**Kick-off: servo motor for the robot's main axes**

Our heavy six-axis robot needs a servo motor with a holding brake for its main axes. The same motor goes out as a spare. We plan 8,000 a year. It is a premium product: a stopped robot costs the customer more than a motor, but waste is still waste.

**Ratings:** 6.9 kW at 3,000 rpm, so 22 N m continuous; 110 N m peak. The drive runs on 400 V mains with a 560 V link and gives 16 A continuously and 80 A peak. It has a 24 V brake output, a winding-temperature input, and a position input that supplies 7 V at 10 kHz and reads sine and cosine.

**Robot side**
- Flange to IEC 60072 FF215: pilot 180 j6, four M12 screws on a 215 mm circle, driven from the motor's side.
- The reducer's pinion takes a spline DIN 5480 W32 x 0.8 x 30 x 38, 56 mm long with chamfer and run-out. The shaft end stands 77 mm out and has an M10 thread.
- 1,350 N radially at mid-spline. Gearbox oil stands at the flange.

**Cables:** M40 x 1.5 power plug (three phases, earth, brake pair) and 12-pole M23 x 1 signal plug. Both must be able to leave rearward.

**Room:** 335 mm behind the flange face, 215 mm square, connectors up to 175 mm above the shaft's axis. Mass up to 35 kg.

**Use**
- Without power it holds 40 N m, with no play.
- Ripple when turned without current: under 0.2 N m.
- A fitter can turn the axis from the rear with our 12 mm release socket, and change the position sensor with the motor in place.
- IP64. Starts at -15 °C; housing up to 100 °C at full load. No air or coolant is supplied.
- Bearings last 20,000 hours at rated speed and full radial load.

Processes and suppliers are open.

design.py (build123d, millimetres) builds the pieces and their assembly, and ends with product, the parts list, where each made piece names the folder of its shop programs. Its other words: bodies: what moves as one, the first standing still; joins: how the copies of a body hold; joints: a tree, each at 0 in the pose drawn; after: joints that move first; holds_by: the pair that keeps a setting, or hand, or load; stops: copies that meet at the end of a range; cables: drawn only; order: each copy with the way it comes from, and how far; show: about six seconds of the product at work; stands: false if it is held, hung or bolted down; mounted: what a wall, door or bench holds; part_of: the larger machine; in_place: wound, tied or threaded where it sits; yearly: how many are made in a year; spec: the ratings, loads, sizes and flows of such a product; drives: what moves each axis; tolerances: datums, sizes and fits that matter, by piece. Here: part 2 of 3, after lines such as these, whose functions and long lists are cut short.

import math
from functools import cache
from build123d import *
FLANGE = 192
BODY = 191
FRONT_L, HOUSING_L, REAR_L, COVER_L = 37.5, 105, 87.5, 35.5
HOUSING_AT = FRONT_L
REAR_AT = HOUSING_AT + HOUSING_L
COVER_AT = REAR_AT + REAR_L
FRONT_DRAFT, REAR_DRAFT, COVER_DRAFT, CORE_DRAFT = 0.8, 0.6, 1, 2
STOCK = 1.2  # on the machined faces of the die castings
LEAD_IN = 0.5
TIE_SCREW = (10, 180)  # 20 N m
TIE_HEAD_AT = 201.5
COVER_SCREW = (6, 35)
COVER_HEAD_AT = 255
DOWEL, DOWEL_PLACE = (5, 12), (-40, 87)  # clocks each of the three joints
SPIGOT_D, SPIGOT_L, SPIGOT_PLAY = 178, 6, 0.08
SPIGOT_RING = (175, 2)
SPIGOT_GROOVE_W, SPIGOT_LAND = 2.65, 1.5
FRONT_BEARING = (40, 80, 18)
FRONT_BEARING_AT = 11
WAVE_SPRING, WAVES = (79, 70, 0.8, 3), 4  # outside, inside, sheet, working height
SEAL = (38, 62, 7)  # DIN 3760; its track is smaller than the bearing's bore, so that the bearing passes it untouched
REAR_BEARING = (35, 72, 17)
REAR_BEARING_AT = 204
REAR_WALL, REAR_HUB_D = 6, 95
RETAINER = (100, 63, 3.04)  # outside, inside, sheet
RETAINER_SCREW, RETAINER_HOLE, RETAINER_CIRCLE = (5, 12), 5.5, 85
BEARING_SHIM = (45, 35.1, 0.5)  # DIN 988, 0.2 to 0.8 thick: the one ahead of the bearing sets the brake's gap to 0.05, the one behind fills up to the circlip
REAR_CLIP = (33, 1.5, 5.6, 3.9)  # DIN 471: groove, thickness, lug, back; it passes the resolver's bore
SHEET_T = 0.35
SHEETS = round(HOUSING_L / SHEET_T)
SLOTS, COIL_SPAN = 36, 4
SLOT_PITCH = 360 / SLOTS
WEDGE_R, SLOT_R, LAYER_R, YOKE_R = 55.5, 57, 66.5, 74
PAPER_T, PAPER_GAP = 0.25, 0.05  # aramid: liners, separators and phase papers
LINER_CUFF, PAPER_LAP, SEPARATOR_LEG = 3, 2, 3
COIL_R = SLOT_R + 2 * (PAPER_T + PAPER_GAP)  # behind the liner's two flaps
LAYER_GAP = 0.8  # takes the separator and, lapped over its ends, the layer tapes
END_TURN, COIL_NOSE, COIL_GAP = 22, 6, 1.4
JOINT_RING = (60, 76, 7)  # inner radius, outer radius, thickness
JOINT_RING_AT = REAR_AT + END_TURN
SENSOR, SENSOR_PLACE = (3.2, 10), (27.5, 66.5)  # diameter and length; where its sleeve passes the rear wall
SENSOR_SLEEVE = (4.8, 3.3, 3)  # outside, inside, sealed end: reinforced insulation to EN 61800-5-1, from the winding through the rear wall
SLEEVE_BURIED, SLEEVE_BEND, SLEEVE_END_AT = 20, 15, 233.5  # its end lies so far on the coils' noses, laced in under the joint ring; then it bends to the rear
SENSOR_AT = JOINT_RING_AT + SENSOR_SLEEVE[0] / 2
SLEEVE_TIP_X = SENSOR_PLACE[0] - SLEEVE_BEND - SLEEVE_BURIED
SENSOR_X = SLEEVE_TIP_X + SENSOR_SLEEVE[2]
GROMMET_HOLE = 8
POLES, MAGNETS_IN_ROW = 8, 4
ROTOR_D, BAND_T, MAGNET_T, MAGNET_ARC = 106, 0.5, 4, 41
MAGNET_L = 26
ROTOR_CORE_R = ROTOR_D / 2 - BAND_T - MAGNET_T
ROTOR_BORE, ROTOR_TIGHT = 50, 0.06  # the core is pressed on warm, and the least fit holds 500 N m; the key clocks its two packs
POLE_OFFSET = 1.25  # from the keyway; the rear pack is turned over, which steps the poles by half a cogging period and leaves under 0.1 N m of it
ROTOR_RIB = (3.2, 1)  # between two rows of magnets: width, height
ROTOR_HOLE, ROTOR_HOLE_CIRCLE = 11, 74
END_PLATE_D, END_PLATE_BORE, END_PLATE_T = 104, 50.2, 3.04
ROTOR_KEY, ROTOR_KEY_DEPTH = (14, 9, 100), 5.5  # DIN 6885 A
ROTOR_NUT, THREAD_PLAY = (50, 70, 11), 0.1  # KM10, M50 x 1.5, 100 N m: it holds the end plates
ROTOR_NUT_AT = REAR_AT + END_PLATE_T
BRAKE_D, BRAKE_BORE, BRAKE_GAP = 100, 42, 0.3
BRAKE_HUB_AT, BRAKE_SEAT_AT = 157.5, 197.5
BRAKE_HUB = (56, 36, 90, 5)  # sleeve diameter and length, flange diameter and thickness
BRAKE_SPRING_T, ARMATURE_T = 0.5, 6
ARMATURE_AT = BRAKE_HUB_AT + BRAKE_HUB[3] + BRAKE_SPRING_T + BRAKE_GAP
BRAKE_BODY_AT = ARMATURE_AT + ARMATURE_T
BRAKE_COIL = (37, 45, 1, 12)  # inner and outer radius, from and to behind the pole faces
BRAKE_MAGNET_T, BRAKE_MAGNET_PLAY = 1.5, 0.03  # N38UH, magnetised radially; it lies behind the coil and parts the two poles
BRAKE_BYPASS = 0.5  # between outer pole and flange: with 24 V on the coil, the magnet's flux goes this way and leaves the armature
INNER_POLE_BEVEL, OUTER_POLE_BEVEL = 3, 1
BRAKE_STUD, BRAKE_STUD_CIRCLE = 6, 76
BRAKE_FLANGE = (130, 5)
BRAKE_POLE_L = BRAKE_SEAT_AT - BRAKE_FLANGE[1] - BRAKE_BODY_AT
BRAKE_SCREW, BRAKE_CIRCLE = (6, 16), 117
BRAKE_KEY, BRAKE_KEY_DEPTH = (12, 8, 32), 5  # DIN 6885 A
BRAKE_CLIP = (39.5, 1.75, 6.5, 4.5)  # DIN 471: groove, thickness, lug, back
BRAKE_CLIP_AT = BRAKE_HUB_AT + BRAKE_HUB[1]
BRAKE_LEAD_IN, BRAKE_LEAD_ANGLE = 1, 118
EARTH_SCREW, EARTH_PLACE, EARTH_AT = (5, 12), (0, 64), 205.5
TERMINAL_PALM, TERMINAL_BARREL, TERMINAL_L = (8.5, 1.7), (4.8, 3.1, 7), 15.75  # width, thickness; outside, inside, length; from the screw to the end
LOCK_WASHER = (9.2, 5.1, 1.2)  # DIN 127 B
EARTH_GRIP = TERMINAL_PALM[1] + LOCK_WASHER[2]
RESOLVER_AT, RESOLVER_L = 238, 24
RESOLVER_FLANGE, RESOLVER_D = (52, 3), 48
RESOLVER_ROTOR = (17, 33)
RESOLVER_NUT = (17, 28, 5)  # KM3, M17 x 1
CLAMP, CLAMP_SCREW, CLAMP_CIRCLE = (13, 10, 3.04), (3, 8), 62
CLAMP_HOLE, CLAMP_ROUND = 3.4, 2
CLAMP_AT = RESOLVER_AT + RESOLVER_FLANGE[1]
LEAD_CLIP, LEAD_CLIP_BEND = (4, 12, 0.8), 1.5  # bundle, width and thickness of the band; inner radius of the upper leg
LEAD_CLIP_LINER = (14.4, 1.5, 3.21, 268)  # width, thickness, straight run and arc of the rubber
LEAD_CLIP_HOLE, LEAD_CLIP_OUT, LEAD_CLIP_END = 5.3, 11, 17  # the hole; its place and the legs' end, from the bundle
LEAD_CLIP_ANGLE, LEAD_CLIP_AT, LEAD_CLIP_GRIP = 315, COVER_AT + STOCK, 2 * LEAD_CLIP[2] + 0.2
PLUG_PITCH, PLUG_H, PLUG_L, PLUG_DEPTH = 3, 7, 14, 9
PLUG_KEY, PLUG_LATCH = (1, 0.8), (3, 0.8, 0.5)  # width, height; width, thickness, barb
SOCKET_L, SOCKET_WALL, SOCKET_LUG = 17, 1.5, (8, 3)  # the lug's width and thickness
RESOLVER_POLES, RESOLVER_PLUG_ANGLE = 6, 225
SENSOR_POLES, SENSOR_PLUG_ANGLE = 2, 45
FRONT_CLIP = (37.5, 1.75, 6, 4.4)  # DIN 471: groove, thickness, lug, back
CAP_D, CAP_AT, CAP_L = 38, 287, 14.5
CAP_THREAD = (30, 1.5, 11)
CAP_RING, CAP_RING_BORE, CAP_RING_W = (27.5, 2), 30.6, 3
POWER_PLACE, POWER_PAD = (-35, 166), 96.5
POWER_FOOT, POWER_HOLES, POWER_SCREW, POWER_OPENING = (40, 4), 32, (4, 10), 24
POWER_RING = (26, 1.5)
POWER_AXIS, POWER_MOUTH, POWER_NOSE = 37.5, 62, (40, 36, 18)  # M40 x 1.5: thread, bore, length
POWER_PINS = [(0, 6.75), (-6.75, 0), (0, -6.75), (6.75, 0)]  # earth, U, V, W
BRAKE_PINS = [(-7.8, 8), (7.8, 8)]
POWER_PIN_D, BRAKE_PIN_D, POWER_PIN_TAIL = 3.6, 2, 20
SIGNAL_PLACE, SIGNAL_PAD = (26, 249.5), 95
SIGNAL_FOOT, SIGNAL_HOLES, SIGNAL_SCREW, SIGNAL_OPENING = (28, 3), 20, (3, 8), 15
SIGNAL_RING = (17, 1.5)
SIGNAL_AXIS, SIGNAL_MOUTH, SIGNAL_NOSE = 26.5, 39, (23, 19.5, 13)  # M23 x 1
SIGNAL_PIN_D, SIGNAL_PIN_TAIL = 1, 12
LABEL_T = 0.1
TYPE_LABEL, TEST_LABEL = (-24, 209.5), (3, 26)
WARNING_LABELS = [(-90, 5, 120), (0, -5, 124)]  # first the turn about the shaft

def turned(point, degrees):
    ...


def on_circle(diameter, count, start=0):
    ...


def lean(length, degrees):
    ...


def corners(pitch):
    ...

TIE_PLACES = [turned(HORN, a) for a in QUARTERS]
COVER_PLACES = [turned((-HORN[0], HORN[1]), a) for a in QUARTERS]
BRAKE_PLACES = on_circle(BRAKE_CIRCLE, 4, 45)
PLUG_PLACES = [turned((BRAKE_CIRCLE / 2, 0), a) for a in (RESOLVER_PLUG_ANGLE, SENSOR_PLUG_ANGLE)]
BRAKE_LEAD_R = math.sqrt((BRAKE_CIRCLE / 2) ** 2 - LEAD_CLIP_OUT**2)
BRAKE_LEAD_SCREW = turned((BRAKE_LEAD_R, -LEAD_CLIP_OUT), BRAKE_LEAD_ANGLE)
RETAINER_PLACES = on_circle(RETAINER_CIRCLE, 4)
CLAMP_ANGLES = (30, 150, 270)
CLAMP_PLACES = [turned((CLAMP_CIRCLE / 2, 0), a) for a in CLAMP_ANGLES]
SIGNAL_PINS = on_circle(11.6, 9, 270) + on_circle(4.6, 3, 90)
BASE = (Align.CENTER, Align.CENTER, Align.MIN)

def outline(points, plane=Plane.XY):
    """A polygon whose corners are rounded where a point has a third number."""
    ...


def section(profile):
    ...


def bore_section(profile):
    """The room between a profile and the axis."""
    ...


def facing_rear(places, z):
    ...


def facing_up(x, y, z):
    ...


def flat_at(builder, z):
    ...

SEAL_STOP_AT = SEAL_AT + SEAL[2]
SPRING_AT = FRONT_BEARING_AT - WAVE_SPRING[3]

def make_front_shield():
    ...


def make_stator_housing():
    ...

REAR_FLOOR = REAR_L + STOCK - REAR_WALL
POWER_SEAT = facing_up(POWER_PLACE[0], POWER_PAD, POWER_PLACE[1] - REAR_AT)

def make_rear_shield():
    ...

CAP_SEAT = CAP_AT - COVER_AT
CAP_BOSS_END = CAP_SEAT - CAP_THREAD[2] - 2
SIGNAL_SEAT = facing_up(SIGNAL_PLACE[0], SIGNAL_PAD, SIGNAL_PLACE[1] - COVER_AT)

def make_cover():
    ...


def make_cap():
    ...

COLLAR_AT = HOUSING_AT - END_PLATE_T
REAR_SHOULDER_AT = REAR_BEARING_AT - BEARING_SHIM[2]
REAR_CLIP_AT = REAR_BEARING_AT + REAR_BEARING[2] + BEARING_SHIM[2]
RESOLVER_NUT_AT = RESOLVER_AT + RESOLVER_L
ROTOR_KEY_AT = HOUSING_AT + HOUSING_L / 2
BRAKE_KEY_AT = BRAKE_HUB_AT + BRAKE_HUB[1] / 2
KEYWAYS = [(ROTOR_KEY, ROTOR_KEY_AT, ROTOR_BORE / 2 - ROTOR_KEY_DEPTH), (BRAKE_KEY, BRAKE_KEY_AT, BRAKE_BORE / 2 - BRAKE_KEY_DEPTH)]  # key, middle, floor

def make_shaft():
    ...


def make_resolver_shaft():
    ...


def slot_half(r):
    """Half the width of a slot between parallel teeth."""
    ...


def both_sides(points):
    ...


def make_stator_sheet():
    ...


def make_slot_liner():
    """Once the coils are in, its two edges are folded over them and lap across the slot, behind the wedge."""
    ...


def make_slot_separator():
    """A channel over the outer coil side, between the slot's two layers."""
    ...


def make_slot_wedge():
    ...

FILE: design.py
TWIST_AT, NOSE_AT = HOUSING_L / 2 + LINER_CUFF + PAPER_LAP, HOUSING_L / 2 + END_TURN - COIL_NOSE  # from the middle of the core
TWIST = [(0, 1, 0), (0.25, 0.85, 0.8), (0.5, 0.5, 1), (0.75, 0.15, 1), (1, 0, 1)]  # along, still to turn, spread
LAYERS = [(COIL_R, LAYER_R - LAYER_GAP / 2, PAPER_T, -1), (LAYER_R + LAYER_GAP / 2, YOKE_R - PAPER_T, 2 * (PAPER_T + PAPER_GAP), 1)]  # radii, room to the tooth, way of the twist


def end_turn_half(r):
    return lean(r, SLOT_PITCH / 2) - COIL_GAP / 2


def twisted(points, way, along, turn):
    """A section of an end turn."""
    return outline([turned(p, way * turn * COIL_SPAN * SLOT_PITCH / 2) for p in points], Plane.XY.offset(TWIST_AT + along * (NOSE_AT - TWIST_AT)))


def make_coil():
    """One coil of the lap winding: a side in the inner layer of one slot, a side in the outer layer four slots on; z = 0 is the middle of the core."""
    with BuildPart() as coil:
        for r0, r1, clear, way in LAYERS:
            cuts = []
            for along, turn, spread in TWIST:
                half = [(r, (1 - spread) * (slot_half(r) - clear) + spread * end_turn_half(r)) for r in (r0, r1)]
                cuts.append(twisted(both_sides(half), way, along, turn))
            loft(cuts)
            extrude(cuts[0], TWIST_AT, dir=(0, 0, -1))
        extrude(outline(both_sides([(r, end_turn_half(r)) for r in (COIL_R, YOKE_R - PAPER_T)]), Plane.XY.offset(NOSE_AT)), COIL_NOSE)
        fillet(coil.faces().sort_by(Axis.Z)[-1].edges().filter_by(Axis.Y), 4.5)
        mirror(about=Plane.XY)
    return coil.part


def make_rear_phase_paper():
    """It lies between the end turns of two coils of different phases, and stands proud of them; z = 0 is the middle of the core."""
    strip = lambda r0, r1, off: [(r, end_turn_half(r) + off + t) for r, t in ((r0, 0), (r1, 0), (r1, PAPER_T), (r0, PAPER_T))]
    inner, outer = COIL_R - PAPER_LAP, YOKE_R + PAPER_LAP
    with BuildPart() as paper:
        for r0, r1, way in ((inner, LAYERS[0][1], -1), (LAYERS[1][0], outer, 1)):
            loft([twisted(strip(r0, r1, (COIL_GAP - PAPER_T) / 2 * (along < 1)), way, along, turn) for along, turn, _ in TWIST])
        extrude(outline(strip(inner, outer, 0), Plane.XY.offset(NOSE_AT)), COIL_NOSE)
    return paper.part


def make_front_phase_paper():
    with BuildPart() as paper:
        add(mirror(make_rear_phase_paper(), Plane.XY, mode=Mode.PRIVATE))
    return paper.part


def make_layer_tape():
    """It parts the two layers where they cross, from the liners' cuffs to the coils' noses."""
    outer = LAYER_R + LAYER_GAP / 2 - PAPER_T
    return ring(2 * outer, 2 * (outer - PAPER_T), END_TURN - COIL_NOSE - LINER_CUFF)


def sleeve_run(d, skip=0):
    """A round along the sensor's sleeve, from so far behind its tip; z = 0 lies on the coils' noses."""
    (x, y), low = SENSOR_PLACE, SENSOR_AT - JOINT_RING_AT
    with BuildPart() as run:
        with BuildLine(Plane.XZ.offset(-y)) as path:
            FilletPolyline((SLEEVE_TIP_X + skip, low), (x, low), (x, SLEEVE_END_AT - JOINT_RING_AT), radius=SLEEVE_BEND)
        with BuildSketch(Plane.YZ.offset(SLEEVE_TIP_X + skip)):
            with Locations((y, low)):
                Circle(d / 2)
        sweep(path=path.line)
    return run.part


def make_coil_joints():
    """The coils' connections and the star point, sleeved and laced into a ring over the winding sensor."""
    inner, outer, thick = JOINT_RING
    with BuildPart() as ring:
        revolve(section([(inner, 0, 2), (outer, 0, 2), (outer, thick, 2), (inner, thick, 2)]), Axis.Z)
        add(sleeve_run(SENSOR_SLEEVE[0] + 0.1), mode=Mode.SUBTRACT)
    return ring.part


def make_winding_sensor():
    with BuildPart() as sensor:
        Cylinder(SENSOR[0] / 2, SENSOR[1], align=BASE)
    return sensor.part


def make_sensor_sleeve():
    outside, inside, sealed = SENSOR_SLEEVE
    with BuildPart() as sleeve:
        add(sleeve_run(outside))
        add(sleeve_run(inside, sealed), mode=Mode.SUBTRACT)
    return sleeve.part


ROTOR_KEYWAY_R = ROTOR_BORE / 2 - ROTOR_KEY_DEPTH + ROTOR_KEY[1] + 0.3


def rotor_rim():
    """The rotor sheet's outside: a rib between each two rows of magnets."""
    with BuildSketch() as rim:
        Circle(ROTOR_CORE_R)
        with PolarLocations(ROTOR_CORE_R, POLES, 180 / POLES + POLE_OFFSET):
            Rectangle(2 * ROTOR_RIB[1], ROTOR_RIB[0])
    return rim.face()


def rotor_bore():
    with BuildSketch() as bore:
        Circle(ROTOR_BORE / 2)
        Rectangle(ROTOR_KEY[0] + 0.04, ROTOR_KEYWAY_R, align=(Align.CENTER, Align.MIN))
    return bore.face()


def make_rotor_sheet():
    with BuildPart() as sheet:
        with BuildSketch():
            add(rotor_rim())
            add(rotor_bore(), mode=Mode.SUBTRACT)
            with PolarLocations(ROTOR_HOLE_CIRCLE / 2, POLES):
                Circle(ROTOR_HOLE / 2, mode=Mode.SUBTRACT)
        extrude(amount=SHEET_T)
    return sheet.part


def ring(outside, inside, length):
    with BuildPart() as tube:
        with BuildSketch():
            Circle(outside / 2)
            Circle(inside / 2, mode=Mode.SUBTRACT)
        extrude(amount=length)
    return tube.part


def make_rotor_end_plate():
    return ring(END_PLATE_D, END_PLATE_BORE, END_PLATE_T)


def make_magnet():
    with BuildPart() as magnet:
        with BuildSketch(Plane.XZ.rotated((0, 0, -MAGNET_ARC / 2))):
            with Locations((ROTOR_CORE_R, 0)):
                Rectangle(MAGNET_T, MAGNET_L, align=Align.MIN)
        revolve(axis=Axis.Z, revolution_arc=MAGNET_ARC)
    return magnet.part


def make_rotor_band():
    return ring(ROTOR_D, ROTOR_D - 2 * BAND_T, HOUSING_L)


def make_bearing_retainer():
    with BuildPart() as retainer:
        add(ring(*RETAINER))
        with Locations(*RETAINER_PLACES):
            Hole(RETAINER_HOLE / 2)
    return retainer.part


def make_resolver_clamp():
    with BuildPart() as clamp:
        with BuildSketch():
            RectangleRounded(*CLAMP[:2], CLAMP_ROUND)
            Circle(CLAMP_HOLE / 2, mode=Mode.SUBTRACT)
        extrude(amount=CLAMP[2])
    return clamp.part


# ---------------------------------------------------------------- bought: brake and resolver


def make_brake_hub():
    sleeve, length, flange, thick = BRAKE_HUB
    with BuildPart() as hub:
        r = BRAKE_BORE / 2
        revolve(section([(r + 0.8, 0), (flange / 2, 0), (flange / 2, thick), (sleeve / 2, thick), (sleeve / 2, length - BRAKE_LEAD_IN), (sleeve / 2 - BRAKE_LEAD_IN, length), (r, length), (r, 0.8)]), Axis.Z)
        Box(BRAKE_KEY[0] + 0.04, r - BRAKE_KEY_DEPTH + BRAKE_KEY[1] + 0.3, length, align=(Align.CENTER, Align.MIN, Align.MIN), mode=Mode.SUBTRACT)
        with Locations(*on_circle(BRAKE_STUD_CIRCLE, 3)):
            Hole(BRAKE_STUD / 2 + 0.03)
    return hub.part


def make_brake_spring():
    with BuildPart() as spring:
        add(ring(BRAKE_HUB[2], BRAKE_HUB[0] + 6, BRAKE_SPRING_T))
        with Locations(*on_circle(BRAKE_STUD_CIRCLE, 3)):
            Hole(BRAKE_STUD / 2 + 0.03)
    return spring.part


def make_brake_armature():
    with BuildPart() as armature:
        add(ring(BRAKE_D, BRAKE_HUB[0] + 0.1, ARMATURE_T))
        with BuildSketch():
            with Locations(*on_circle(BRAKE_STUD_CIRCLE, 3)):
                Circle(BRAKE_STUD / 2)
        extrude(amount=-BRAKE_HUB[3])
    return armature.part


def make_brake_body():
    """The inner pole, with the flange."""
    length, flange, (r0, r1, _, deep) = BRAKE_SEAT_AT - BRAKE_BODY_AT, BRAKE_FLANGE[0], BRAKE_COIL
    with BuildPart() as body:
        bore, seat = BRAKE_HUB[0] / 2 + 1, r1 - BRAKE_MAGNET_T
        pole = [(bore, INNER_POLE_BEVEL), (bore + INNER_POLE_BEVEL, 0), (r0, 0), (r0, deep), (seat, deep), (seat, BRAKE_POLE_L)]
        revolve(section([*pole, (flange / 2, BRAKE_POLE_L), (flange / 2, length), (bore, length)]), Axis.Z)
        with Locations(*BRAKE_PLACES):
            Hole(BRAKE_SCREW[0] / 2 + 0.3)
        with Locations(BRAKE_LEAD_SCREW):
            Hole(RETAINER_SCREW[0] / 2)
    return body.part


def make_brake_outer_pole():
    with BuildPart() as pole:
        add(ring(BRAKE_D, 2 * BRAKE_COIL[1], BRAKE_POLE_L - BRAKE_BYPASS))
        chamfer(flat_at(pole, 0).outer_wire().edges(), OUTER_POLE_BEVEL)
    return pole.part


def make_brake_coil():
    return ring(2 * BRAKE_COIL[1], 2 * BRAKE_COIL[0], BRAKE_COIL[3] - BRAKE_COIL[2])


def make_brake_magnet():
    _, r, _, deep = BRAKE_COIL
    return ring(2 * r - BRAKE_MAGNET_PLAY, 2 * (r - BRAKE_MAGNET_T) + BRAKE_MAGNET_PLAY, BRAKE_POLE_L - deep)


def make_resolver_stator():
    bore, (flange, thick) = RESOLVER_ROTOR[1] / 2 + 0.4, RESOLVER_FLANGE
    with BuildPart() as stator:
        revolve(section([(bore, 0), (flange / 2 - LEAD_IN, 0), (flange / 2, LEAD_IN), (flange / 2, thick), (RESOLVER_D / 2, thick), (RESOLVER_D / 2, RESOLVER_L), (bore, RESOLVER_L)]), Axis.Z)
    return stator.part


def make_resolver_rotor():
    with BuildPart() as rotor:
        add(ring(*RESOLVER_ROTOR[::-1], RESOLVER_L))
        chamfer(rotor.edges().filter_by(GeomType.CIRCLE), LEAD_IN)
    return rotor.part


# ---------------------------------------------------------------- bought: elbow connectors; z is up from the pad, the mouth looks along +x


def connector_foot(foot, holes, screw, opening, o_ring, neck, height, swivel):
    with BuildPart() as base:
        with BuildSketch():
            RectangleRounded(foot[0], foot[0], (foot[0] - holes) / 2)
        extrude(amount=foot[1])
        Cylinder(neck / 2, height, align=BASE)
        Cylinder(swivel / 2, height + 5, align=BASE)
        with PolarLocations(neck / 2 - 1, 4):  # a rib between each two screws
            Box(4, holes / 3, height - 1, align=BASE)
        Hole(opening / 2)
        with Locations(*corners(holes)):
            Hole(screw[0] / 2 + 0.2)
        add(ring(o_ring[0] + 2.8 * o_ring[1], o_ring[0], 0.78 * o_ring[1]), mode=Mode.SUBTRACT)
    return base.part


POWER_NECK, SIGNAL_NECK = (37.5, 13, 30), (21.5, 9, 17)  # diameter and height; diameter of the swivel joint on it


def make_power_foot():
    return connector_foot(POWER_FOOT, POWER_HOLES, POWER_SCREW, POWER_OPENING, POWER_RING, *POWER_NECK)


def make_signal_foot():
    return connector_foot(SIGNAL_FOOT, SIGNAL_HOLES, SIGNAL_SCREW, SIGNAL_OPENING, SIGNAL_RING, *SIGNAL_NECK)


def make_power_elbow():
    swivel, front, barrel = POWER_NECK[1], POWER_MOUTH - POWER_NOSE[2], Plane.YZ.shift_origin((0, 0, POWER_AXIS))
    with BuildPart() as elbow:
        revolve(bore_section([(19, swivel), (19, swivel + 5), (18.5, swivel + 5), (18.5, swivel + 7), (19.7, swivel + 7), (19.7, 57.5, 4), (11, 61), (3.5, 61), (3.5, 62)]), Axis.Z)
        with BuildSketch(barrel):
            Circle(20.5)
        extrude(amount=front)
        with BuildSketch(barrel.offset(front)):
            Circle(21.8)
            RegularPolygon(20.8, 8, major_radius=False, rotation=22.5, mode=Mode.INTERSECT)  # the collar's flats
        extrude(amount=-8)
        with Locations((17, 0, POWER_AXIS + 4)):  # the lugs that lock the insert
            Box(12, 44, 13)
        with Locations(*[(16, side * 17.5, 56) for side in (-1, 1)]):  # the notches that its lid is lifted by
            Box(16, 5, 8, mode=Mode.SUBTRACT)
        with Locations((0, 0, swivel)):
            Cylinder(POWER_NECK[2] / 2, POWER_AXIS + 15 - swivel, align=BASE, mode=Mode.SUBTRACT)
        with BuildSketch(barrel):
            Circle(14)
        extrude(amount=front, mode=Mode.SUBTRACT)
        with BuildSketch(barrel.offset(POWER_PIN_TAIL + 5)):
            Circle(POWER_NOSE[1] / 2)
        extrude(amount=front, mode=Mode.SUBTRACT)
    return elbow.part


def make_signal_elbow():
    swivel, front, barrel = SIGNAL_NECK[1], SIGNAL_MOUTH - SIGNAL_NOSE[2], Plane.YZ.shift_origin((0, 0, SIGNAL_AXIS))
    with BuildPart() as elbow:
        revolve(bore_section([(11.3, swivel), (11.3, swivel + 5), (12.5, swivel + 6), (12.5, SIGNAL_AXIS + 5, 4), (6, SIGNAL_AXIS + 13.5)]), Axis.Z)
        with BuildSketch(barrel):
            Circle(12.8)
        extrude(amount=front)
        with Locations((8, 0, SIGNAL_AXIS - 3)):  # the lugs that lock the insert
            Box(8, 26.4, 9)
        extrude(outline([(-11, 4), (11, 4), (5, 14), (-5, 14)], barrel.offset(-3)), front - 1)  # the ridge along its back
        with Locations((0, 0, SIGNAL_AXIS + 14)):
            Cylinder(4, 1.4)
        with Locations((0, 0, swivel)):
            Cylinder(SIGNAL_NECK[2] / 2, SIGNAL_AXIS + 8.5 - swivel, align=BASE, mode=Mode.SUBTRACT)
        with BuildSketch(barrel):
            Circle(7.5)
        extrude(amount=front, mode=Mode.SUBTRACT)
        with BuildSketch(barrel.offset(SIGNAL_PIN_TAIL + 3)):
            Circle(SIGNAL_NOSE[1] / 2)
        extrude(amount=front, mode=Mode.SUBTRACT)
    return elbow.part


def connector_nose(thread, bore, length):
    """The bright threaded sleeve that takes the plug's nut."""
    r = thread / 2
    with BuildPart() as nose:
        revolve(section([(bore / 2, 0), (r, 0), (r, 0.55 * length), (r - 0.6, 0.6 * length), (r - 0.6, length - 0.4), (r - 0.9, length), (bore / 2, length)]), Axis.Z)
    return nose.part


def make_power_nose():
    return connector_nose(*POWER_NOSE)


def make_signal_nose():
    return connector_nose(*SIGNAL_NOSE)


def make_power_insert():
    length, floor = POWER_MOUTH - POWER_PIN_TAIL - 5.5, 18
    with BuildPart() as insert:
        Cylinder(POWER_NOSE[1] / 2, length, align=BASE)
        with BuildSketch(Plane.XY.offset(floor)):
            Circle(15.5)
            with PolarLocations(16, 3, 210, 180):  # coding keys
                Rectangle(3.5, 2.5, mode=Mode.SUBTRACT)
        extrude(amount=length, mode=Mode.SUBTRACT)
        with Locations(*facing_rear(POWER_PINS, floor)):
            CounterBoreHole(POWER_PIN_D / 2, 3.2, 4)
        with Locations(*facing_rear(BRAKE_PINS, floor)):
            CounterBoreHole(BRAKE_PIN_D / 2, 2, 2)
    return insert.part


def make_signal_insert():
    length = SIGNAL_MOUTH - SIGNAL_PIN_TAIL - 10
    with BuildPart() as insert:
        Cylinder(SIGNAL_NOSE[1] / 2, length - 3.5, align=BASE)
        with BuildSketch():
            Circle(6.5)
            with Locations(*SIGNAL_PINS[:9]):
                Circle(1.9)
        extrude(amount=length)
        with Locations(*SIGNAL_PINS):
            Hole(SIGNAL_PIN_D / 2)
    return insert.part


def contact(d, length):
    with BuildPart() as pin:
        Cylinder(d / 2, length, align=BASE)
        fillet(pin.edges().sort_by(Axis.Z)[-1], 0.35 * d)
    return pin.part


def make_power_contact():
    return contact(POWER_PIN_D, POWER_MOUTH - POWER_PIN_TAIL - 4)


def make_brake_contact():
    return contact(BRAKE_PIN_D, POWER_MOUTH - POWER_PIN_TAIL - 8)


def make_signal_contact():
    return contact(SIGNAL_PIN_D, SIGNAL_MOUTH - SIGNAL_PIN_TAIL - 2)


# ---------------------------------------------------------------- bought: standard parts


def screw(size, head, high, key, crown=0):
    d, length = size
    with BuildPart() as bolt:
        top = (head / 2, high, crown or 0.1 * d)
        revolve(bore_section([(0.38 * d, -length), (d / 2, 0.6 - length), (d / 2, 0), (head / 2, 0), top]), Axis.Z)
        with BuildSketch(Plane.XY.offset(high)):
            if key:
                RegularPolygon(key / 2, 6, major_radius=False)
            else:
                Rectangle(head / 2, d / 6)
                Rectangle(d / 6, head / 2)
        extrude(amount=-0.55 * high, mode=Mode.SUBTRACT)
    return bolt.part


def cap_screw(size):
    """ISO 4762"""
    head, key = {3: (5.5, 2.5), 4: (7, 3), 5: (8.5, 4), 6: (10, 5), 10: (16, 8)}[size[0]]
    return screw(size, head, size[0], key)


def make_cover_screw():
    """ISO 7045"""
    return screw(COVER_SCREW, 12, 4.6, None, crown=2.5)


def make_button_screw():
    """ISO 7380"""
    return screw(RETAINER_SCREW, 9.5, 2.75, 3, crown=2.3)


def make_dowel():
    with BuildPart() as pin:
        Cylinder(DOWEL[0] / 2, DOWEL[1], align=BASE)
        chamfer(pin.edges().filter_by(GeomType.CIRCLE), LEAD_IN)
    return pin.part


def bearing_ring(size, outer):
    """The inner ring, or the outer ring with the balls and shields."""
    bore, outside, width = size
    middle, ball, thick = (bore + outside) / 4, 0.15 * (outside - bore), 0.16 * (outside - bore)
    with BuildPart() as race:
        if outer:
            r0, r1, lip = outside / 2 - thick, outside / 2, bore / 2 + thick + 0.1
            shields = [(r0, width - 0.5), (lip, width - 0.5), (lip, width - 1), (r0, width - 1), (r0, 1), (lip, 1), (lip, 0.5), (r0, 0.5)]
            revolve(section([(r0, 0), (r1, 0, 1), (r1, width, 1), (r0, width), *shields]), Axis.Z)
            with Locations((0, 0, width / 2)):
                Torus(middle, ball)  # the row of balls and its cage
        else:
            revolve(section([(bore / 2, 0, 1), (bore / 2 + thick, 0), (bore / 2 + thick, width), (bore / 2, width, 1)]), Axis.Z)
            with Locations((0, 0, width / 2)):
                Torus(middle, ball + 0.04, mode=Mode.SUBTRACT)
    return race.part


def make_wave_spring():
    outside, inside, thick, high = WAVE_SPRING
    wave = (high - thick) / 2
    edge = lambda r: Edge.make_spline([(*turned((r, 0), a), wave + wave * math.cos(math.radians(WAVES * a))) for a in range(0, 360, 9)], periodic=True)
    with BuildPart() as washer:
        extrude(Face.make_surface_from_curves(edge(inside / 2), edge(outside / 2)), amount=thick, dir=(0, 0, 1))
    return washer.part


def make_shaft_seal():
    """Its air side lies on z = 0."""
    r, h, w = SEAL[0] / 2, (SEAL[1] - SEAL[0]) / 2, SEAL[2]
    case = [(0.93, 0), (1, 0.1), (1, 0.9), (0.93, 1), (0.76, 1), (0.72, 0.95), (0.72, 0.28)]
    lips = [(0.3, 0.28), (0.25, 0.42), (0.3, 0.56), (0.41, 0.66), (0.36, 0.88), (0.3, 0.95), (0.23, 0.95), (0, 0.72), (0.205, 0.28), (0.2, 0.18), (0, 0.1), (0, 0.04), (0.22, 0)]
    with BuildPart() as seal:
        revolve(section([(r + a * h, b * w) for a, b in case] + [(r + a * w, b * w) for a, b in lips]), Axis.Z)
    return seal.part


def circlip(groove, thick, lug, back):
    inner, gap, wide = groove / 2, 5, 5
    across = (gap + wide) / 2
    with BuildPart() as clip:
        with BuildSketch():
            with Locations((0, 0.2 * back)):
                Circle(inner + 0.8 * back)
            with Locations((-across, -0.6 * inner), (across, -0.6 * inner)):
                Rectangle(wide, inner + lug, align=(Align.CENTER, Align.MAX))
            Circle(inner + lug, mode=Mode.INTERSECT)
            Circle(inner, mode=Mode.SUBTRACT)
            Rectangle(gap, inner + 2 * lug, align=(Align.CENTER, Align.MAX), mode=Mode.SUBTRACT)
            with Locations((-across, -inner - 0.4 * lug), (across, -inner - 0.4 * lug)):
                Circle(1.25, mode=Mode.SUBTRACT)
        extrude(amount=thick)
    return clip.part


def parallel_key(width, height, length):
    with BuildPart() as key:
        with BuildSketch():
            SlotOverall(length, width, rotation=90)
        extrude(amount=height)
        chamfer(key.faces().sort_by(Axis.Z)[0].edges() + key.faces().sort_by(Axis.Z)[-1].edges(), LEAD_IN)
    return key.part


def shaft_nut(thread, outside, width):
    """DIN 981"""
    with BuildPart() as nut:
        revolve(section([(thread / 2, 0), (0.43 * outside, 0), (outside / 2, 0.25 * width), (outside / 2, width), (thread / 2, width)]), Axis.Z)
        with PolarLocations(outside / 2, 4):
            Box(4.5, 3 + thread / 16, width, align=BASE, mode=Mode.SUBTRACT)
    return nut.part


def o_ring(bore, cord):
    with BuildPart() as rubber:
        Torus((bore + cord) / 2, cord / 2)
    return rubber.part


def make_grommet():
    r, wall = GROMMET_HOLE / 2, REAR_WALL
    with BuildPart() as grommet:
        revolve(section([(2.5, -1.8), (r + 2, -1.8, 0.7), (r + 2, 0), (r, 0), (r, wall), (r + 2, wall), (r + 2, wall + 1.8, 0.7), (2.5, wall + 1.8)]), Axis.Z)
    return grommet.part


def make_earth_terminal():
    (width, thick), (outside, inside, crimp) = TERMINAL_PALM, TERMINAL_BARREL
    with BuildPart() as terminal:
        with BuildSketch():
            Circle(width / 2)
            Rectangle(TERMINAL_L - crimp + 0.5, outside, align=(Align.MIN, Align.CENTER))
            Circle(EARTH_SCREW[0] / 2 + 0.15, mode=Mode.SUBTRACT)
        extrude(amount=thick)
        with BuildSketch(Plane.YZ.offset(TERMINAL_L)):
            with Locations((0, outside / 2 + 0.05)):
                Circle(outside / 2 - 0.02)
                Circle(inside / 2, mode=Mode.SUBTRACT)
        extrude(amount=-crimp)
    return terminal.part


def make_lock_washer():
    with BuildPart() as washer:
        add(ring(*LOCK_WASHER))
        with Locations(Location((LOCK_WASHER[0] / 2, 0, LOCK_WASHER[2] / 2), (30, 0, 0))):
            Box(LOCK_WASHER[0] / 2, 0.3, 4 * LOCK_WASHER[2], mode=Mode.SUBTRACT)
    return washer.part


LEAD_CLIP_AXIS = LEAD_CLIP[0] / 2 + LEAD_CLIP_LINER[1] + LEAD_CLIP[2]


def make_lead_clip():
    """Drawn shut: the bundle runs along y, the screw stands at +x."""
    _, width, thick = LEAD_CLIP
    loop, bend, upper = LEAD_CLIP_AXIS - thick / 2, LEAD_CLIP_BEND + thick / 2, LEAD_CLIP_GRIP - thick / 2
    fall = math.degrees(math.asin((LEAD_CLIP_AXIS - upper - bend) / (loop + bend)))
    knee = turned((loop + bend, 0), fall)[0]
    with BuildPart() as band:
        with BuildLine(Plane.XZ) as path:
            Line((LEAD_CLIP_END, thick / 2), (0, thick / 2))
            CenterArc((0, LEAD_CLIP_AXIS), loop, -90, -270 - fall)
            CenterArc((knee, upper + bend), bend, 180 - fall, 90 + fall)
            Line((knee, upper), (LEAD_CLIP_END, upper))
        with BuildSketch(Plane((LEAD_CLIP_END, 0, thick / 2), x_dir=(0, 1, 0), z_dir=(-1, 0, 0))):
            Rectangle(width, thick)
        sweep(path=path.line)
        with Locations((LEAD_CLIP_OUT, 0)):
            Hole(LEAD_CLIP_HOLE / 2)
        fillet(band.edges().filter_by(Axis.Z).group_by(Axis.X)[-1], 0.4 * width)
    return band.part


def make_lead_clip_liner():
    (_, band, thick), (width, rubber, run, arc) = LEAD_CLIP, LEAD_CLIP_LINER
    with BuildPart() as liner:
        with BuildSketch(Plane.YZ) as channel:
            with Locations((0, rubber / 2)):
                Rectangle(width, rubber + 2 * thick)
            with Locations((0, thick / 2)):
                Rectangle(band + 0.1, thick + 0.1, mode=Mode.SUBTRACT)
            with Locations((0, -0.5)):
                Rectangle(band - 4, 1.2, mode=Mode.SUBTRACT)
        extrude(amount=run)
        revolve(channel.sketch, Axis((0, 0, LEAD_CLIP_AXIS), (0, 1, 0)), arc)
        split(bisect_by=Plane.XY)
    return liner.part


PLUG_AXIS, SOCKET_H = SOCKET_WALL + PLUG_H / 2, PLUG_H + 2 * SOCKET_WALL
PLUG_NOSE = SOCKET_L / 2 - PLUG_DEPTH
LATCH_CATCH = PLUG_NOSE + 4


def pole_places(poles):
    """Across and up, in two rows."""
    return [((k // 2 - (poles / 2 - 1) / 2) * PLUG_PITCH, PLUG_AXIS + (k % 2 - 0.5) * PLUG_PITCH) for k in range(poles)]


def plug_section(poles, y, play=0):
    """With its key along one side."""
    half, (wide, high) = (poles / 2 * PLUG_PITCH + 1) / 2 + play, PLUG_KEY
    low, top = SOCKET_WALL - play, SOCKET_WALL + PLUG_H + play
    key = low + wide + 2 * play
    return outline([(-half - high, low), (half, low), (half, top), (-half, top), (-half, key), (-half - high, key)], Plane.XZ.offset(-y))


def lead_holes(poles, y):
    with BuildSketch(Plane.XZ.offset(-y)) as holes:
        with Locations(*pole_places(poles)):
            Circle(0.6)
    return holes.sketch


def lead_socket(poles):
    """The leads run along y, and the plug comes from +y; the screw stands at +x."""
    (lug, thick), (latch, _, barb) = SOCKET_LUG, PLUG_LATCH
    with BuildPart() as socket:
        Box(poles / 2 * PLUG_PITCH + 1 + 2 * SOCKET_WALL, SOCKET_L, SOCKET_H, align=BASE)
        with BuildSketch():
            Rectangle(LEAD_CLIP_OUT, lug, align=(Align.MIN, Align.CENTER))
            with Locations((LEAD_CLIP_OUT, 0)):
                Circle(lug / 2)
                Circle(CLAMP_HOLE / 2, mode=Mode.SUBTRACT)
        extrude(amount=thick)
        extrude(outline([(LATCH_CATCH + 0.1, SOCKET_H), (LATCH_CATCH + 3, SOCKET_H), (LATCH_CATCH + 1, SOCKET_H + barb + 0.1), (LATCH_CATCH + 0.1, SOCKET_H + barb + 0.1)], Plane.YZ), latch / 2, both=True)
        extrude(plug_section(poles, PLUG_NOSE, 0.05), PLUG_DEPTH, dir=(0, 1, 0), mode=Mode.SUBTRACT)
        extrude(lead_holes(poles, -SOCKET_L / 2), 2, dir=(0, 1, 0), mode=Mode.SUBTRACT)
    return socket.part


def lead_plug(poles):
    (latch, thick, barb), tail, top = PLUG_LATCH, PLUG_NOSE + PLUG_L, SOCKET_WALL + PLUG_H
    hook, arm = SOCKET_H + 0.1, SOCKET_H + barb + 0.2
    with BuildPart() as plug:
        extrude(plug_section(poles, PLUG_NOSE), PLUG_L, dir=(0, 1, 0))
        chamfer(plug.faces().sort_by(Axis.Y)[0].edges(), 0.3)
        catch = [(LATCH_CATCH - 2.5, arm), (LATCH_CATCH - 1, hook), (LATCH_CATCH, hook), (LATCH_CATCH, arm)]
        extrude(outline([(tail, top), (tail, arm + thick), (LATCH_CATCH - 2.5, arm + thick), *catch, (tail - 1.5, arm), (tail - 1.5, top)], Plane.YZ), latch / 2, both=True)
        extrude(lead_holes(poles, tail), 2, dir=(0, -1, 0), mode=Mode.SUBTRACT)
    return plug.part


def make_warning_label():
    with BuildPart() as label:
        with BuildSketch() as film:
            RegularPolygon(15.5, 3)
            fillet(film.vertices(), 0.6)
        extrude(amount=LABEL_T)
    return label.part


def make_type_label():
    with BuildPart() as label:
        with BuildSketch():
            RectangleRounded(27, 40, 1)
        extrude(amount=LABEL_T)
    return label.part


def make_test_label():
    with BuildPart() as label:
        Cylinder(10, LABEL_T, align=BASE)
    return label.part


# ---------------------------------------------------------------- places in the product

MOTOR = Location(Plane((0, 0, FLANGE / 2), x_dir=(0, -1, 0), z_dir=(-1, 0, 0)))
POWER = MOTOR * Pos(Z=REAR_AT) * POWER_SEAT
SIGNAL = MOTOR * Pos(Z=COVER_AT) * SIGNAL_SEAT
LOOP_R, LOOP_AT = BRAKE_CIRCLE / 2 + LEAD_CLIP_OUT, LEAD_CLIP_AT + LEAD_CLIP_AXIS

LEAD_CLIP_SEAT, RESOLVER_PLUG_SEAT, SENSOR_PLUG_SEAT = (MOTOR * Pos(*turned((LOOP_R, 0), a), LEAD_CLIP_AT) * Rot(Z=a + 180) for a in (LEAD_CLIP_ANGLE, RESOLVER_PLUG_ANGLE, SENSOR_PLUG_ANGLE))
BRAKE_FLANGE_AT = BRAKE_SEAT_AT - BRAKE_FLANGE[1]
BRAKE_LEAD_SEAT = MOTOR * Pos(*turned((BRAKE_LEAD_R, 0), BRAKE_LEAD_ANGLE), BRAKE_FLANGE_AT) * Rot(Z=BRAKE_LEAD_ANGLE - 90) * Rot(X=180)
PACK = SHEETS // 2
MAGNET_ANGLES = [360 * n / POLES + (POLE_OFFSET if k < MAGNETS_IN_ROW / 2 else -POLE_OFFSET) for k in range(MAGNETS_IN_ROW) for n in range(POLES)]
PHASE_ENDS = [k for k in range(SLOTS) if k % 3]  # the coils go in groups of two and one; these are the last of each group
MAGNET_PITCH = HOUSING_L / MAGNETS_IN_ROW
RING_MIDDLE = SPIGOT_LAND + SPIGOT_GROOVE_W / 2


def at(z, place=(0, 0), turn=0):
    return MOTOR * Pos(*place, z) * Rot(Z=turn)


def reversed_at(z, place=(0, 0), turn=0):
    return at(z, place, turn) * Rot(X=180)


def in_barrel(connector, height, out, place=(0, 0)):
    return connector * Location(Plane((out, 0, height), x_dir=(0, 1, 0), z_dir=(1, 0, 0))) * Pos(place)


def on_flat(turn, across, z, height, slope=0):
    """On the top flat, turned about the shaft; the label's x points toward the flange."""
    return at(z, turn=turn) * facing_up(across, height, 0) * Rot(X=-slope) * Rot(Z=90)


if __name__ == "__main__":
    stator_sheet, rotor_sheet, coil, liner, wedge, magnet = make_stator_sheet(), make_rotor_sheet(), make_coil(), make_slot_liner(), make_slot_wedge(), make_magnet()
    end_plate, clamp, dowel, spigot_ring, button_screw = make_rotor_end_plate(), make_resolver_clamp(), make_dowel(), o_ring(*SPIGOT_RING), make_button_screw()
    power_contact, brake_contact, signal_contact, warning_label = make_power_contact(), make_brake_contact(), make_signal_contact(), make_warning_label()
    separator, front_paper, rear_paper, lead_clip, clip_liner = make_slot_separator(), make_front_phase_paper(), make_rear_phase_paper(), make_lead_clip(), make_lead_clip_liner()
    slot_angles = [k * SLOT_PITCH for k in range(SLOTS)]
    assembly = Compound(children=[
        at(0) * make_front_shield(),  # Front shield-1
        at(HOUSING_AT) * make_stator_housing(),  # Stator housing-1
        at(REAR_AT) * make_rear_shield(),  # Rear shield-1
        at(COVER_AT) * make_cover(),  # Cover-1
        at(CAP_AT) * make_cap(),  # Cap-1
        *[at(TIE_HEAD_AT, p) * cap_screw(TIE_SCREW) for p in TIE_PLACES],  # Tie screw
        *[at(COVER_HEAD_AT, p) * make_cover_screw() for p in COVER_PLACES],  # Cover screw, thread lock
        *[at(z - DOWEL[1] / 2, DOWEL_PLACE) * dowel for z in (HOUSING_AT, REAR_AT, COVER_AT)],  # Dowel
        *[at(z) * spigot_ring for z in (HOUSING_AT - RING_MIDDLE, REAR_AT + RING_MIDDLE, COVER_AT + RING_MIDDLE)],  # Spigot O-ring
        at(CAP_AT - CAP_RING_W / 2) * o_ring(*CAP_RING),  # Cap O-ring-1
        *[at(HOUSING_AT + k * SHEET_T) * stator_sheet for k in range(SHEETS)],  # Stator sheet
        *[at(HOUSING_AT, turn=a) * liner for a in slot_angles],  # Slot liner
        *[at(HOUSING_AT + HOUSING_L / 2, turn=a) * coil for a in slot_angles],  # Stator coil
        *[at(HOUSING_AT, turn=a) * separator for a in slot_angles],  # Slot separator
        *[at(HOUSING_AT + HOUSING_L / 2, turn=slot_angles[k]) * front_paper for k in PHASE_ENDS],  # Front phase paper
        *[at(HOUSING_AT + HOUSING_L / 2, turn=slot_angles[k]) * rear_paper for k in PHASE_ENDS],  # Rear phase paper
        *[at(z) * make_layer_tape() for z in (HOUSING_AT - END_TURN + COIL_NOSE, REAR_AT + LINER_CUFF)],  # Layer tape
        *[at(HOUSING_AT - LINER_CUFF, turn=a) * Pos((WEDGE_R + SLOT_R) / 2, 0) * wedge for a in slot_angles],  # Slot wedge
        at(JOINT_RING_AT) * make_coil_joints(),  # Coil joints-1
        at(SENSOR_AT, (SENSOR_X, SENSOR_PLACE[1])) * Rot(Y=90) * make_winding_sensor(),  # Winding sensor-1
        at(JOINT_RING_AT) * make_sensor_sleeve(),  # Sensor sleeve-1
        at(0) * make_shaft(),  # Shaft-1
        at(0) * make_resolver_shaft(),  # Resolver shaft-1
        *[at(z) * end_plate for z in (COLLAR_AT, REAR_AT)],  # Rotor end plate
        at(0) * facing_up(0, KEYWAYS[0][2], ROTOR_KEY_AT) * parallel_key(*ROTOR_KEY),  # Rotor key-1
        *[at(HOUSING_AT + k * SHEET_T) * rotor_sheet for k in range(PACK)],  # Rotor sheet
        *[reversed_at(HOUSING_AT + (k + 1) * SHEET_T, turn=180) * rotor_sheet for k in range(PACK, SHEETS)],  # Rotor sheet
        *[at(HOUSING_AT + (k // POLES + 0.5) * MAGNET_PITCH - MAGNET_L / 2, turn=a) * magnet for k, a in enumerate(MAGNET_ANGLES)],  # Magnet
        at(HOUSING_AT) * make_rotor_band(),  # Rotor band-1
        at(ROTOR_NUT_AT) * shaft_nut(*ROTOR_NUT),  # Rotor nut, thread lock-1
        reversed_at(SEAL_STOP_AT) * make_shaft_seal(),  # Shaft seal-1
        at(SPRING_AT) * make_wave_spring(),  # Wave spring-1
        at(FRONT_BEARING_AT - FRONT_CLIP[1]) * circlip(*FRONT_CLIP),  # Circlip-1
        at(FRONT_BEARING_AT) * bearing_ring(FRONT_BEARING, outer=False),  # Front bearing inner ring-1
        at(FRONT_BEARING_AT) * bearing_ring(FRONT_BEARING, outer=True),  # Front bearing outer ring-1
        at(REAR_BEARING_AT) * bearing_ring(REAR_BEARING, outer=False),  # Rear bearing inner ring-1
        at(REAR_BEARING_AT) * bearing_ring(REAR_BEARING, outer=True),  # Rear bearing outer ring-1
        *[at(z) * ring(*BEARING_SHIM) for z in (REAR_SHOULDER_AT, REAR_BEARING_AT + REAR_BEARING[2])],  # Bearing shim
        at(REAR_CLIP_AT) * circlip(*REAR_CLIP),  # Rear circlip-1
        at(REAR_BEARING_AT - RETAINER[2]) * make_bearing_retainer(),  # Bearing retainer-1
        *[reversed_at(REAR_BEARING_AT - RETAINER[2], p) * button_screw for p in RETAINER_PLACES],  # Retainer screw, thread lock
        at(0) * facing_up(0, KEYWAYS[1][2], BRAKE_KEY_AT) * parallel_key(*BRAKE_KEY),  # Brake key-1
        at(BRAKE_CLIP_AT) * circlip(*BRAKE_CLIP),  # Brake circlip-1
        at(BRAKE_HUB_AT) * make_brake_hub(),  # Brake hub-1
        at(BRAKE_HUB_AT + BRAKE_HUB[3]) * make_brake_spring(),  # Brake spring-1
        at(ARMATURE_AT) * make_brake_armature(),  # Brake armature-1
        at(BRAKE_BODY_AT) * make_brake_body(),  # Brake body-1
        at(BRAKE_BODY_AT + BRAKE_COIL[2]) * make_brake_coil(),  # Brake coil-1
        at(BRAKE_BODY_AT + BRAKE_COIL[3]) * make_brake_magnet(),  # Brake magnet-1
        at(BRAKE_BODY_AT) * make_brake_outer_pole(),  # Brake outer pole-1
        *[reversed_at(BRAKE_FLANGE_AT, p) * cap_screw(BRAKE_SCREW) for p in BRAKE_PLACES],  # Brake screw, thread lock
        reversed_at(EARTH_AT, EARTH_PLACE, 180) * make_earth_terminal(),  # Earth terminal-1
        at(EARTH_AT - EARTH_GRIP, EARTH_PLACE) * make_lock_washer(),  # Earth lock washer-1
        reversed_at(EARTH_AT - EARTH_GRIP, EARTH_PLACE) * button_screw,  # Earth screw-1
        at(REAR_AT + REAR_FLOOR, SENSOR_PLACE) * make_grommet(),  # Grommet-1
        at(RESOLVER_AT) * make_resolver_rotor(),  # Resolver rotor-1
        at(RESOLVER_AT) * make_resolver_stator(),  # Resolver stator-1
        at(RESOLVER_NUT_AT) * shaft_nut(*RESOLVER_NUT),  # Resolver nut, thread lock-1
        *[at(CLAMP_AT, p, a) * clamp for p, a in zip(CLAMP_PLACES, CLAMP_ANGLES)],  # Resolver clamp
        *[at(CLAMP_AT + CLAMP[2], p) * cap_screw(CLAMP_SCREW) for p in CLAMP_PLACES],  # Clamp screw, thread lock
        *[seat * lead_clip for seat in (LEAD_CLIP_SEAT, BRAKE_LEAD_SEAT)],  # Lead clip
        *[seat * clip_liner for seat in (LEAD_CLIP_SEAT, BRAKE_LEAD_SEAT)],  # Lead clip liner
        *[seat * Pos(LEAD_CLIP_OUT, 0, LEAD_CLIP_GRIP) * button_screw for seat in (LEAD_CLIP_SEAT, BRAKE_LEAD_SEAT)],  # Lead clip screw, thread lock
        RESOLVER_PLUG_SEAT * lead_socket(RESOLVER_POLES),  # Resolver socket-1
        RESOLVER_PLUG_SEAT * lead_plug(RESOLVER_POLES),  # Resolver plug-1
        SENSOR_PLUG_SEAT * lead_socket(SENSOR_POLES),  # Sensor socket-1
        SENSOR_PLUG_SEAT * lead_plug(SENSOR_POLES),  # Sensor plug-1
        *[at(LEAD_CLIP_AT + SOCKET_LUG[1], p) * cap_screw(CLAMP_SCREW) for p in PLUG_PLACES],  # Socket screw
        POWER * make_power_foot(),  # Power connector foot-1
        POWER * Pos(Z=0.39 * POWER_RING[1]) * o_ring(*POWER_RING),  # Power connector O-ring-1
        *[POWER * Pos(*p, POWER_FOOT[1]) * cap_screw(POWER_SCREW) for p in corners(POWER_HOLES)],  # Power connector screw, thread lock
        POWER * make_power_elbow(),  # Power connector elbow-1
        in_barrel(POWER, POWER_AXIS, POWER_MOUTH - POWER_NOSE[2]) * make_power_nose(),  # Power connector sleeve-1
        in_barrel(POWER, POWER_AXIS, POWER_PIN_TAIL + 5) * make_power_insert(),  # Power connector insert-1
        *[in_barrel(POWER, POWER_AXIS, POWER_PIN_TAIL, p) * power_contact for p in POWER_PINS],  # Power contact
        *[in_barrel(POWER, POWER_AXIS, POWER_PIN_TAIL, p) * brake_contact for p in BRAKE_PINS],  # Brake contact
        SIGNAL * make_signal_foot(),  # Signal connector foot-1
        SIGNAL * Pos(Z=0.39 * SIGNAL_RING[1]) * o_ring(*SIGNAL_RING),  # Signal connector O-ring-1
        *[SIGNAL * Pos(*p, SIGNAL_FOOT[1]) * cap_screw(SIGNAL_SCREW) for p in corners(SIGNAL_HOLES)],  # Signal connector screw, thread lock
        SIGNAL * make_signal_elbow(),  # Signal connector elbow-1
        in_barrel(SIGNAL, SIGNAL_AXIS, SIGNAL_MOUTH - SIGNAL_NOSE[2]) * make_signal_nose(),  # Signal connector sleeve-1
        in_barrel(SIGNAL, SIGNAL_AXIS, SIGNAL_PIN_TAIL + 3) * make_signal_insert(),  # Signal connector insert-1
        *[in_barrel(SIGNAL, SIGNAL_AXIS, SIGNAL_PIN_TAIL, p) * signal_contact for p in SIGNAL_PINS],  # Signal contact
        *[on_flat(turn, across, z, BODY / 2) * warning_label for turn, across, z in WARNING_LABELS],  # Warning label
        on_flat(0, *TYPE_LABEL, BODY / 2 - lean(TYPE_LABEL[1] - REAR_AT + STOCK, REAR_DRAFT), -REAR_DRAFT) * make_type_label(),  # Type label-1
        on_flat(0, *TEST_LABEL, FLANGE / 2 - lean(TEST_LABEL[1] + STOCK, FRONT_DRAFT), -FRONT_DRAFT) * make_test_label(),  # Test label-1
    ])


def numbered(name, count):
    return [f"{name}-{k + 1}" for k in range(count)]


def spot(x, y, z):
    """A point of the motor's frame, in the product's."""
    return [-z, -x, y + FLANGE / 2]


def way(x, y, z):
    return [-z, -x, y]


FROM_FRONT, FROM_REAR, FROM_TOP, FROM_SIDE = way(0, 0, -1), way(0, 0, 1), way(0, 1, 0), way(1, 0, 0)


def put(copies, side, travel):
    return {"put": [copies] if isinstance(copies, str) else copies, "from": side, "travel": travel}


def wound(copy):
    return {"put": [copy], "in_place": "wound"}


def stacked(sheets):
    first, *others = sheets
    return [{"put": [first]}, *[put(sheet, FROM_REAR, 1) for sheet in others]]


def bought(name, material, finish, grams, **more):
    return {"bought": name, "material": material, "finish": finish, "grams": grams, **more}


def fit(d, z, size, position=0.05, ra=0.8, angle=90):
    return {"at": [*turned((d / 2, 0), angle), z], "size": size, "position": position, "ra": ra}


def level(point, within):
    return {"at": list(point), "place": within}


def spigot_fits(z, way, play=SPIGOT_PLAY):
    return [fit(SPIGOT_D - play, z + way * 1, "js7"), fit(SPIGOT_RING[0], z + way * RING_MIDDLE, "h9", 0.1, 1.6)]


def drawing(datums, *features):
    return {"general": "ISO 2768-mK", "datums": datums, "features": list(features)}


def connector_joins(kind, contacts):
    foot, elbow, sleeve, insert = (f"{kind} connector {part}-1" for part in ("foot", "elbow", "sleeve", "insert"))
    return [[elbow, foot, "crimp"], [insert, elbow, "press"], [sleeve, insert, "press"], *[[pin, insert, "press"] for pin in contacts]]


def lead(d, colour, *points):
    return {"d": d, "finish": f"{colour} plastic", "through": [["stator", spot(*p), way(*heading)] for p, heading in points]}


def into_elbow(place, pad, axis, tail, pin, bend, x, z):
    """The end of a lead: up through the connector's foot, round the elbow and into the contact at pin."""
    across, y, along = place[0] - 0.8 * pin[1], pad + axis + pin[1], place[1] - pin[0]
    return [((x, pad - 10, z), (0, 1, 0)), ((across, y - bend, along), (0, 1, 0)), ((across + bend, y, along), (1, 0, 0)), ((place[0] + tail, y, along), (1, 0, 0))]


def power_end(pin, x, z):
    return into_elbow(POWER_PLACE, POWER_PAD, POWER_AXIS, POWER_PIN_TAIL, pin, 12, x, z)


def signal_end(pin):
    return into_elbow(SIGNAL_PLACE, SIGNAL_PAD, SIGNAL_AXIS, SIGNAL_PIN_TAIL, pin, 5, SIGNAL_PLACE[0] - 0.7 * pin[1], SIGNAL_PLACE[1] - 0.7 * pin[0])


def phase_lead(colour, pin, x):
    z = JOINT_RING_AT + JOINT_RING[2] / 2
    return lead(3.4, colour, ((x, math.sqrt(JOINT_RING[1] ** 2 - x**2), z), (0, 1, 0)), *power_end(pin, x, z))


def brake_lead(colour, pin, aside, x, z):
    out = turned((1, 0), BRAKE_LEAD_ANGLE)
    in_clip = [((*turned((r, aside), BRAKE_LEAD_ANGLE), BRAKE_FLANGE_AT - LEAD_CLIP_AXIS), (*out, 0)) for r in (BRAKE_D / 2, BRAKE_FLANGE[0] / 2)]
    return lead(1.6, colour, *in_clip, ((x + 3, 69, z + 9), (-0.4, 0.4, -1)), *power_end(pin, x, z))


def on_loop(angle, r, z, clockwise=1):
    return (*turned((r, 0), angle), z), (*turned((0, -clockwise), angle), 0)


def on_boss(angle, y, across, up):
    """A point in the clip, socket or plug on the brake boss at that angle."""
    return (*turned((LOOP_R - across, -y), angle), LEAD_CLIP_AT + up), (*turned((0, -1), angle), 0)


BUNDLE = on_circle(2.2, RESOLVER_POLES, 30)


def resolver_leads(colour, k):
    """From the resolver through the clip to the socket; and from the plug, with slack to lift the cover, to the M23 contact."""
    (out, back), pole, angle, z = BUNDLE[k], pole_places(RESOLVER_POLES)[k], 4 * k - 10, RESOLVER_AT + RESOLVER_L - 6
    leaving = [((*turned((RESOLVER_D / 2, 0), angle), z), (*turned((1, 0), angle), 0)), ((56, 2 * k - 14, z - 6), (0.6, -1, -0.6))]
    in_clip = [on_boss(LEAD_CLIP_ANGLE, end * (LEAD_CLIP_LINER[0] / 2 + 1), -out, LEAD_CLIP_AXIS + back) for end in (-1, 1)]
    slack = [on_loop(a, LOOP_R + out, along + back) for a, along in ((180, LOOP_AT + 3), (135, SIGNAL_PLACE[1] - 5), (90, SIGNAL_PLACE[1]))]
    return [
        lead(1, colour, *leaving, *in_clip, on_loop(270, LOOP_R + out, LOOP_AT + 1 + back), on_boss(RESOLVER_PLUG_ANGLE, -SOCKET_L / 2, *pole)),
        lead(1, colour, on_boss(RESOLVER_PLUG_ANGLE, PLUG_NOSE + PLUG_L, *pole), *slack, *signal_end(SIGNAL_PINS[k])),
    ]


def sensor_leads(colour, k):
    """Inside the sleeve to the socket; and from the plug, in a loop of its own, to the M23 contact."""
    aside, pole, z = 1.2 * k - 0.6, pole_places(SENSOR_POLES)[k], SIGNAL_PLACE[1]
    lying = [((along, SENSOR_PLACE[1] + aside, SENSOR_AT), (1, 0, 0)) for along in (SENSOR_X + SENSOR[1], SLEEVE_TIP_X + SLEEVE_BURIED)]
    rising = [((SENSOR_PLACE[0], SENSOR_PLACE[1] + aside, along), (0, 0, 1)) for along in (SENSOR_AT + SLEEVE_BEND, SLEEVE_END_AT)]
    slack = [on_loop(10, LOOP_R + aside, LOOP_AT + 2), ((*turned((LOOP_R + aside, 0), 2), z - 4), (0, 0, 1)), *[on_loop(a, LOOP_R + aside, z + 4, -1) for a in (10, 45)]]
    return [
        lead(1, colour, *lying, *rising, on_boss(SENSOR_PLUG_ANGLE, -SOCKET_L / 2, *pole)),
        lead(1, colour, on_boss(SENSOR_PLUG_ANGLE, PLUG_NOSE + PLUG_L, *pole), *slack, *signal_end(SIGNAL_PINS[RESOLVER_POLES + k])),
    ]


STATOR_SHEETS, ROTOR_SHEETS, MAGNETS = numbered("Stator sheet", SHEETS), numbered("Rotor sheet", SHEETS), numbered("Magnet", POLES * MAGNETS_IN_ROW)
LINERS, COILS, WEDGES = numbered("Slot liner", SLOTS), numbered("Stator coil", SLOTS), numbered("Slot wedge", SLOTS)
SEPARATORS, PHASE_PAPERS = numbered("Slot separator", SLOTS), numbered("Front phase paper", len(PHASE_ENDS)) + numbered("Rear phase paper", len(PHASE_ENDS))
POWER_HEAD = ["Power connector elbow-1", "Power connector sleeve-1", "Power connector insert-1", *numbered("Power contact", 4), *numbered("Brake contact", 2)]
SIGNAL_HEAD = ["Signal connector elbow-1", "Signal connector sleeve-1", "Signal connector insert-1", *numbered("Signal contact", 12)]
BRAKE = "permanent-magnet holding brake 45 N m, 24 V 26 W, bore 42, 100 x 40"
RESOLVER = "frameless resolver size 21, 8 poles, 7 V 10 kHz, ratio 0.5, bore 17"
PT1000 = "Pt1000 winding temperature sensor, 3.2 x 10, sealed in a pliable sleeve of silicone-coated glass braid, 4.8 x 3.3, 7 kV, class H"
POWER_SOCKET = "angled swivel receptacle M40 x 1.5, 3 + PE + 2 pins, 630 V 75 A, IP67"
SIGNAL_SOCKET = "angled swivel receptacle M23 x 1, 12 pins, 160 V 7 A, IP67"
LEAD_PLUG = "keyed latching wire-to-wire connector, 3 mm pitch, {} poles, 250 V 5 A, 125 C, with crimp contacts: {}"
P_CLIP = "P-clip 4 mm, band 12 wide, rubber-lined steel, M5"
PHASE_PAPER = "phase insulation, aramid paper 0.25, class H, tucked between the end turns"
GREASE = "high-temperature polyurea grease, 160 C"
FRONT_BALLS, REAR_BALLS = f"ball bearing 6208-2Z C3, 40 x 80 x 18, {GREASE}", f"ball bearing 6207-2Z C3, 35 x 72 x 17, {GREASE}"
RATED_TORQUE, PEAK_TORQUE = 22, 110
PAINT = "#262628 paint"
thread = lambda d, pitch, z0, z1, male=False, place=(0, 0): {"male": male, "d": d, "pitch": pitch, "from": [*place, z0], "to": [*place, z1]}

product = {
    "name": "Robot axis servo motor, 6.9 kW",
    "yearly": 8000,
    "part_of": "six-axis industrial robot",
    "stands": False,
    "mounted": ["Front shield-1"],
    "pieces": {
        "Front shield": {"folder": "front_shield", "material": "aluminium A356", "finish": PAINT},
        "Stator housing": {"folder": "stator_housing", "material": "aluminium 6063-T6", "finish": PAINT},
        "Rear shield": {"folder": "rear_shield", "material": "aluminium A356", "finish": PAINT},
        "Cover": {"folder": "cover", "material": "aluminium A356", "finish": PAINT, "threads": [thread(*CAP_THREAD[:2], CAP_BOSS_END, CAP_SEAT - CAP_RING_W)]},
        "Cap": {"folder": "cap", "material": "aluminium 6061-T6", "finish": PAINT, "threads": [thread(*CAP_THREAD[:2], -CAP_THREAD[2], -CAP_RING_W, male=True)]},
        "Shaft": {"folder": "shaft", "material": "alloy steel 42CrMo4", "finish": "bright steel"},
        "Resolver shaft": {"folder": "resolver_shaft", "material": "alloy steel 42CrMo4", "finish": "bright steel"},
        "Stator sheet": {"folder": "stator_sheet", "material": "electrical steel M270-35A", "finish": "steel"},
        # Blanked from the stator sheet's middle, by a supplier's tool that makes both
        "Rotor sheet": {"folder": "rotor_sheet", "material": "electrical steel M270-35A", "finish": "steel"},
        "Rotor end plate": {"folder": "rotor_end_plate", "material": "stainless steel 304", "finish": "stainless steel"},
        "Slot wedge": {"folder": "slot_wedge", "material": "pultruded GRP", "finish": "#8a5a2b plastic"},  # glass and polyester, class F
        "Bearing retainer": {"folder": "bearing_retainer", "material": "steel DC01", "finish": "zinc steel"},
        "Resolver clamp": {"folder": "resolver_clamp", "material": "steel DC01", "finish": "zinc steel"},
        # Liners, separators, papers, coils, coil joints and rotor band are the maker's own work, from bought paper, wire and tape
        "Slot liner": bought("cuffed slot liner, aramid paper 0.25, class H", "aramid paper", "#e8dfc0 plastic", 1.3),
        "Slot separator": bought("slot separator, aramid paper 0.25, class H", "aramid paper", "#e8dfc0 plastic", 0.3),
        "Front phase paper": bought(PHASE_PAPER, "aramid paper", "#e8dfc0 plastic", 0.1, flexible=True),
        "Rear phase paper": bought(PHASE_PAPER, "aramid paper", "#e8dfc0 plastic", 0.1, flexible=True),
        "Layer tape": bought("aramid paper tape 0.25 x 13, class H, wound in place", "aramid paper", "#e8dfc0 plastic", 1.3),
        "Stator coil": bought("enamelled copper winding wire 1.0, grade 2, class 200, wound and impregnated in place", "copper", "copper", 80),
        "Coil joints": bought("enamelled copper winding wire 1.0 in glass sleeving, crimped and laced in place", "copper", "#d9c9a0 plastic", 180),
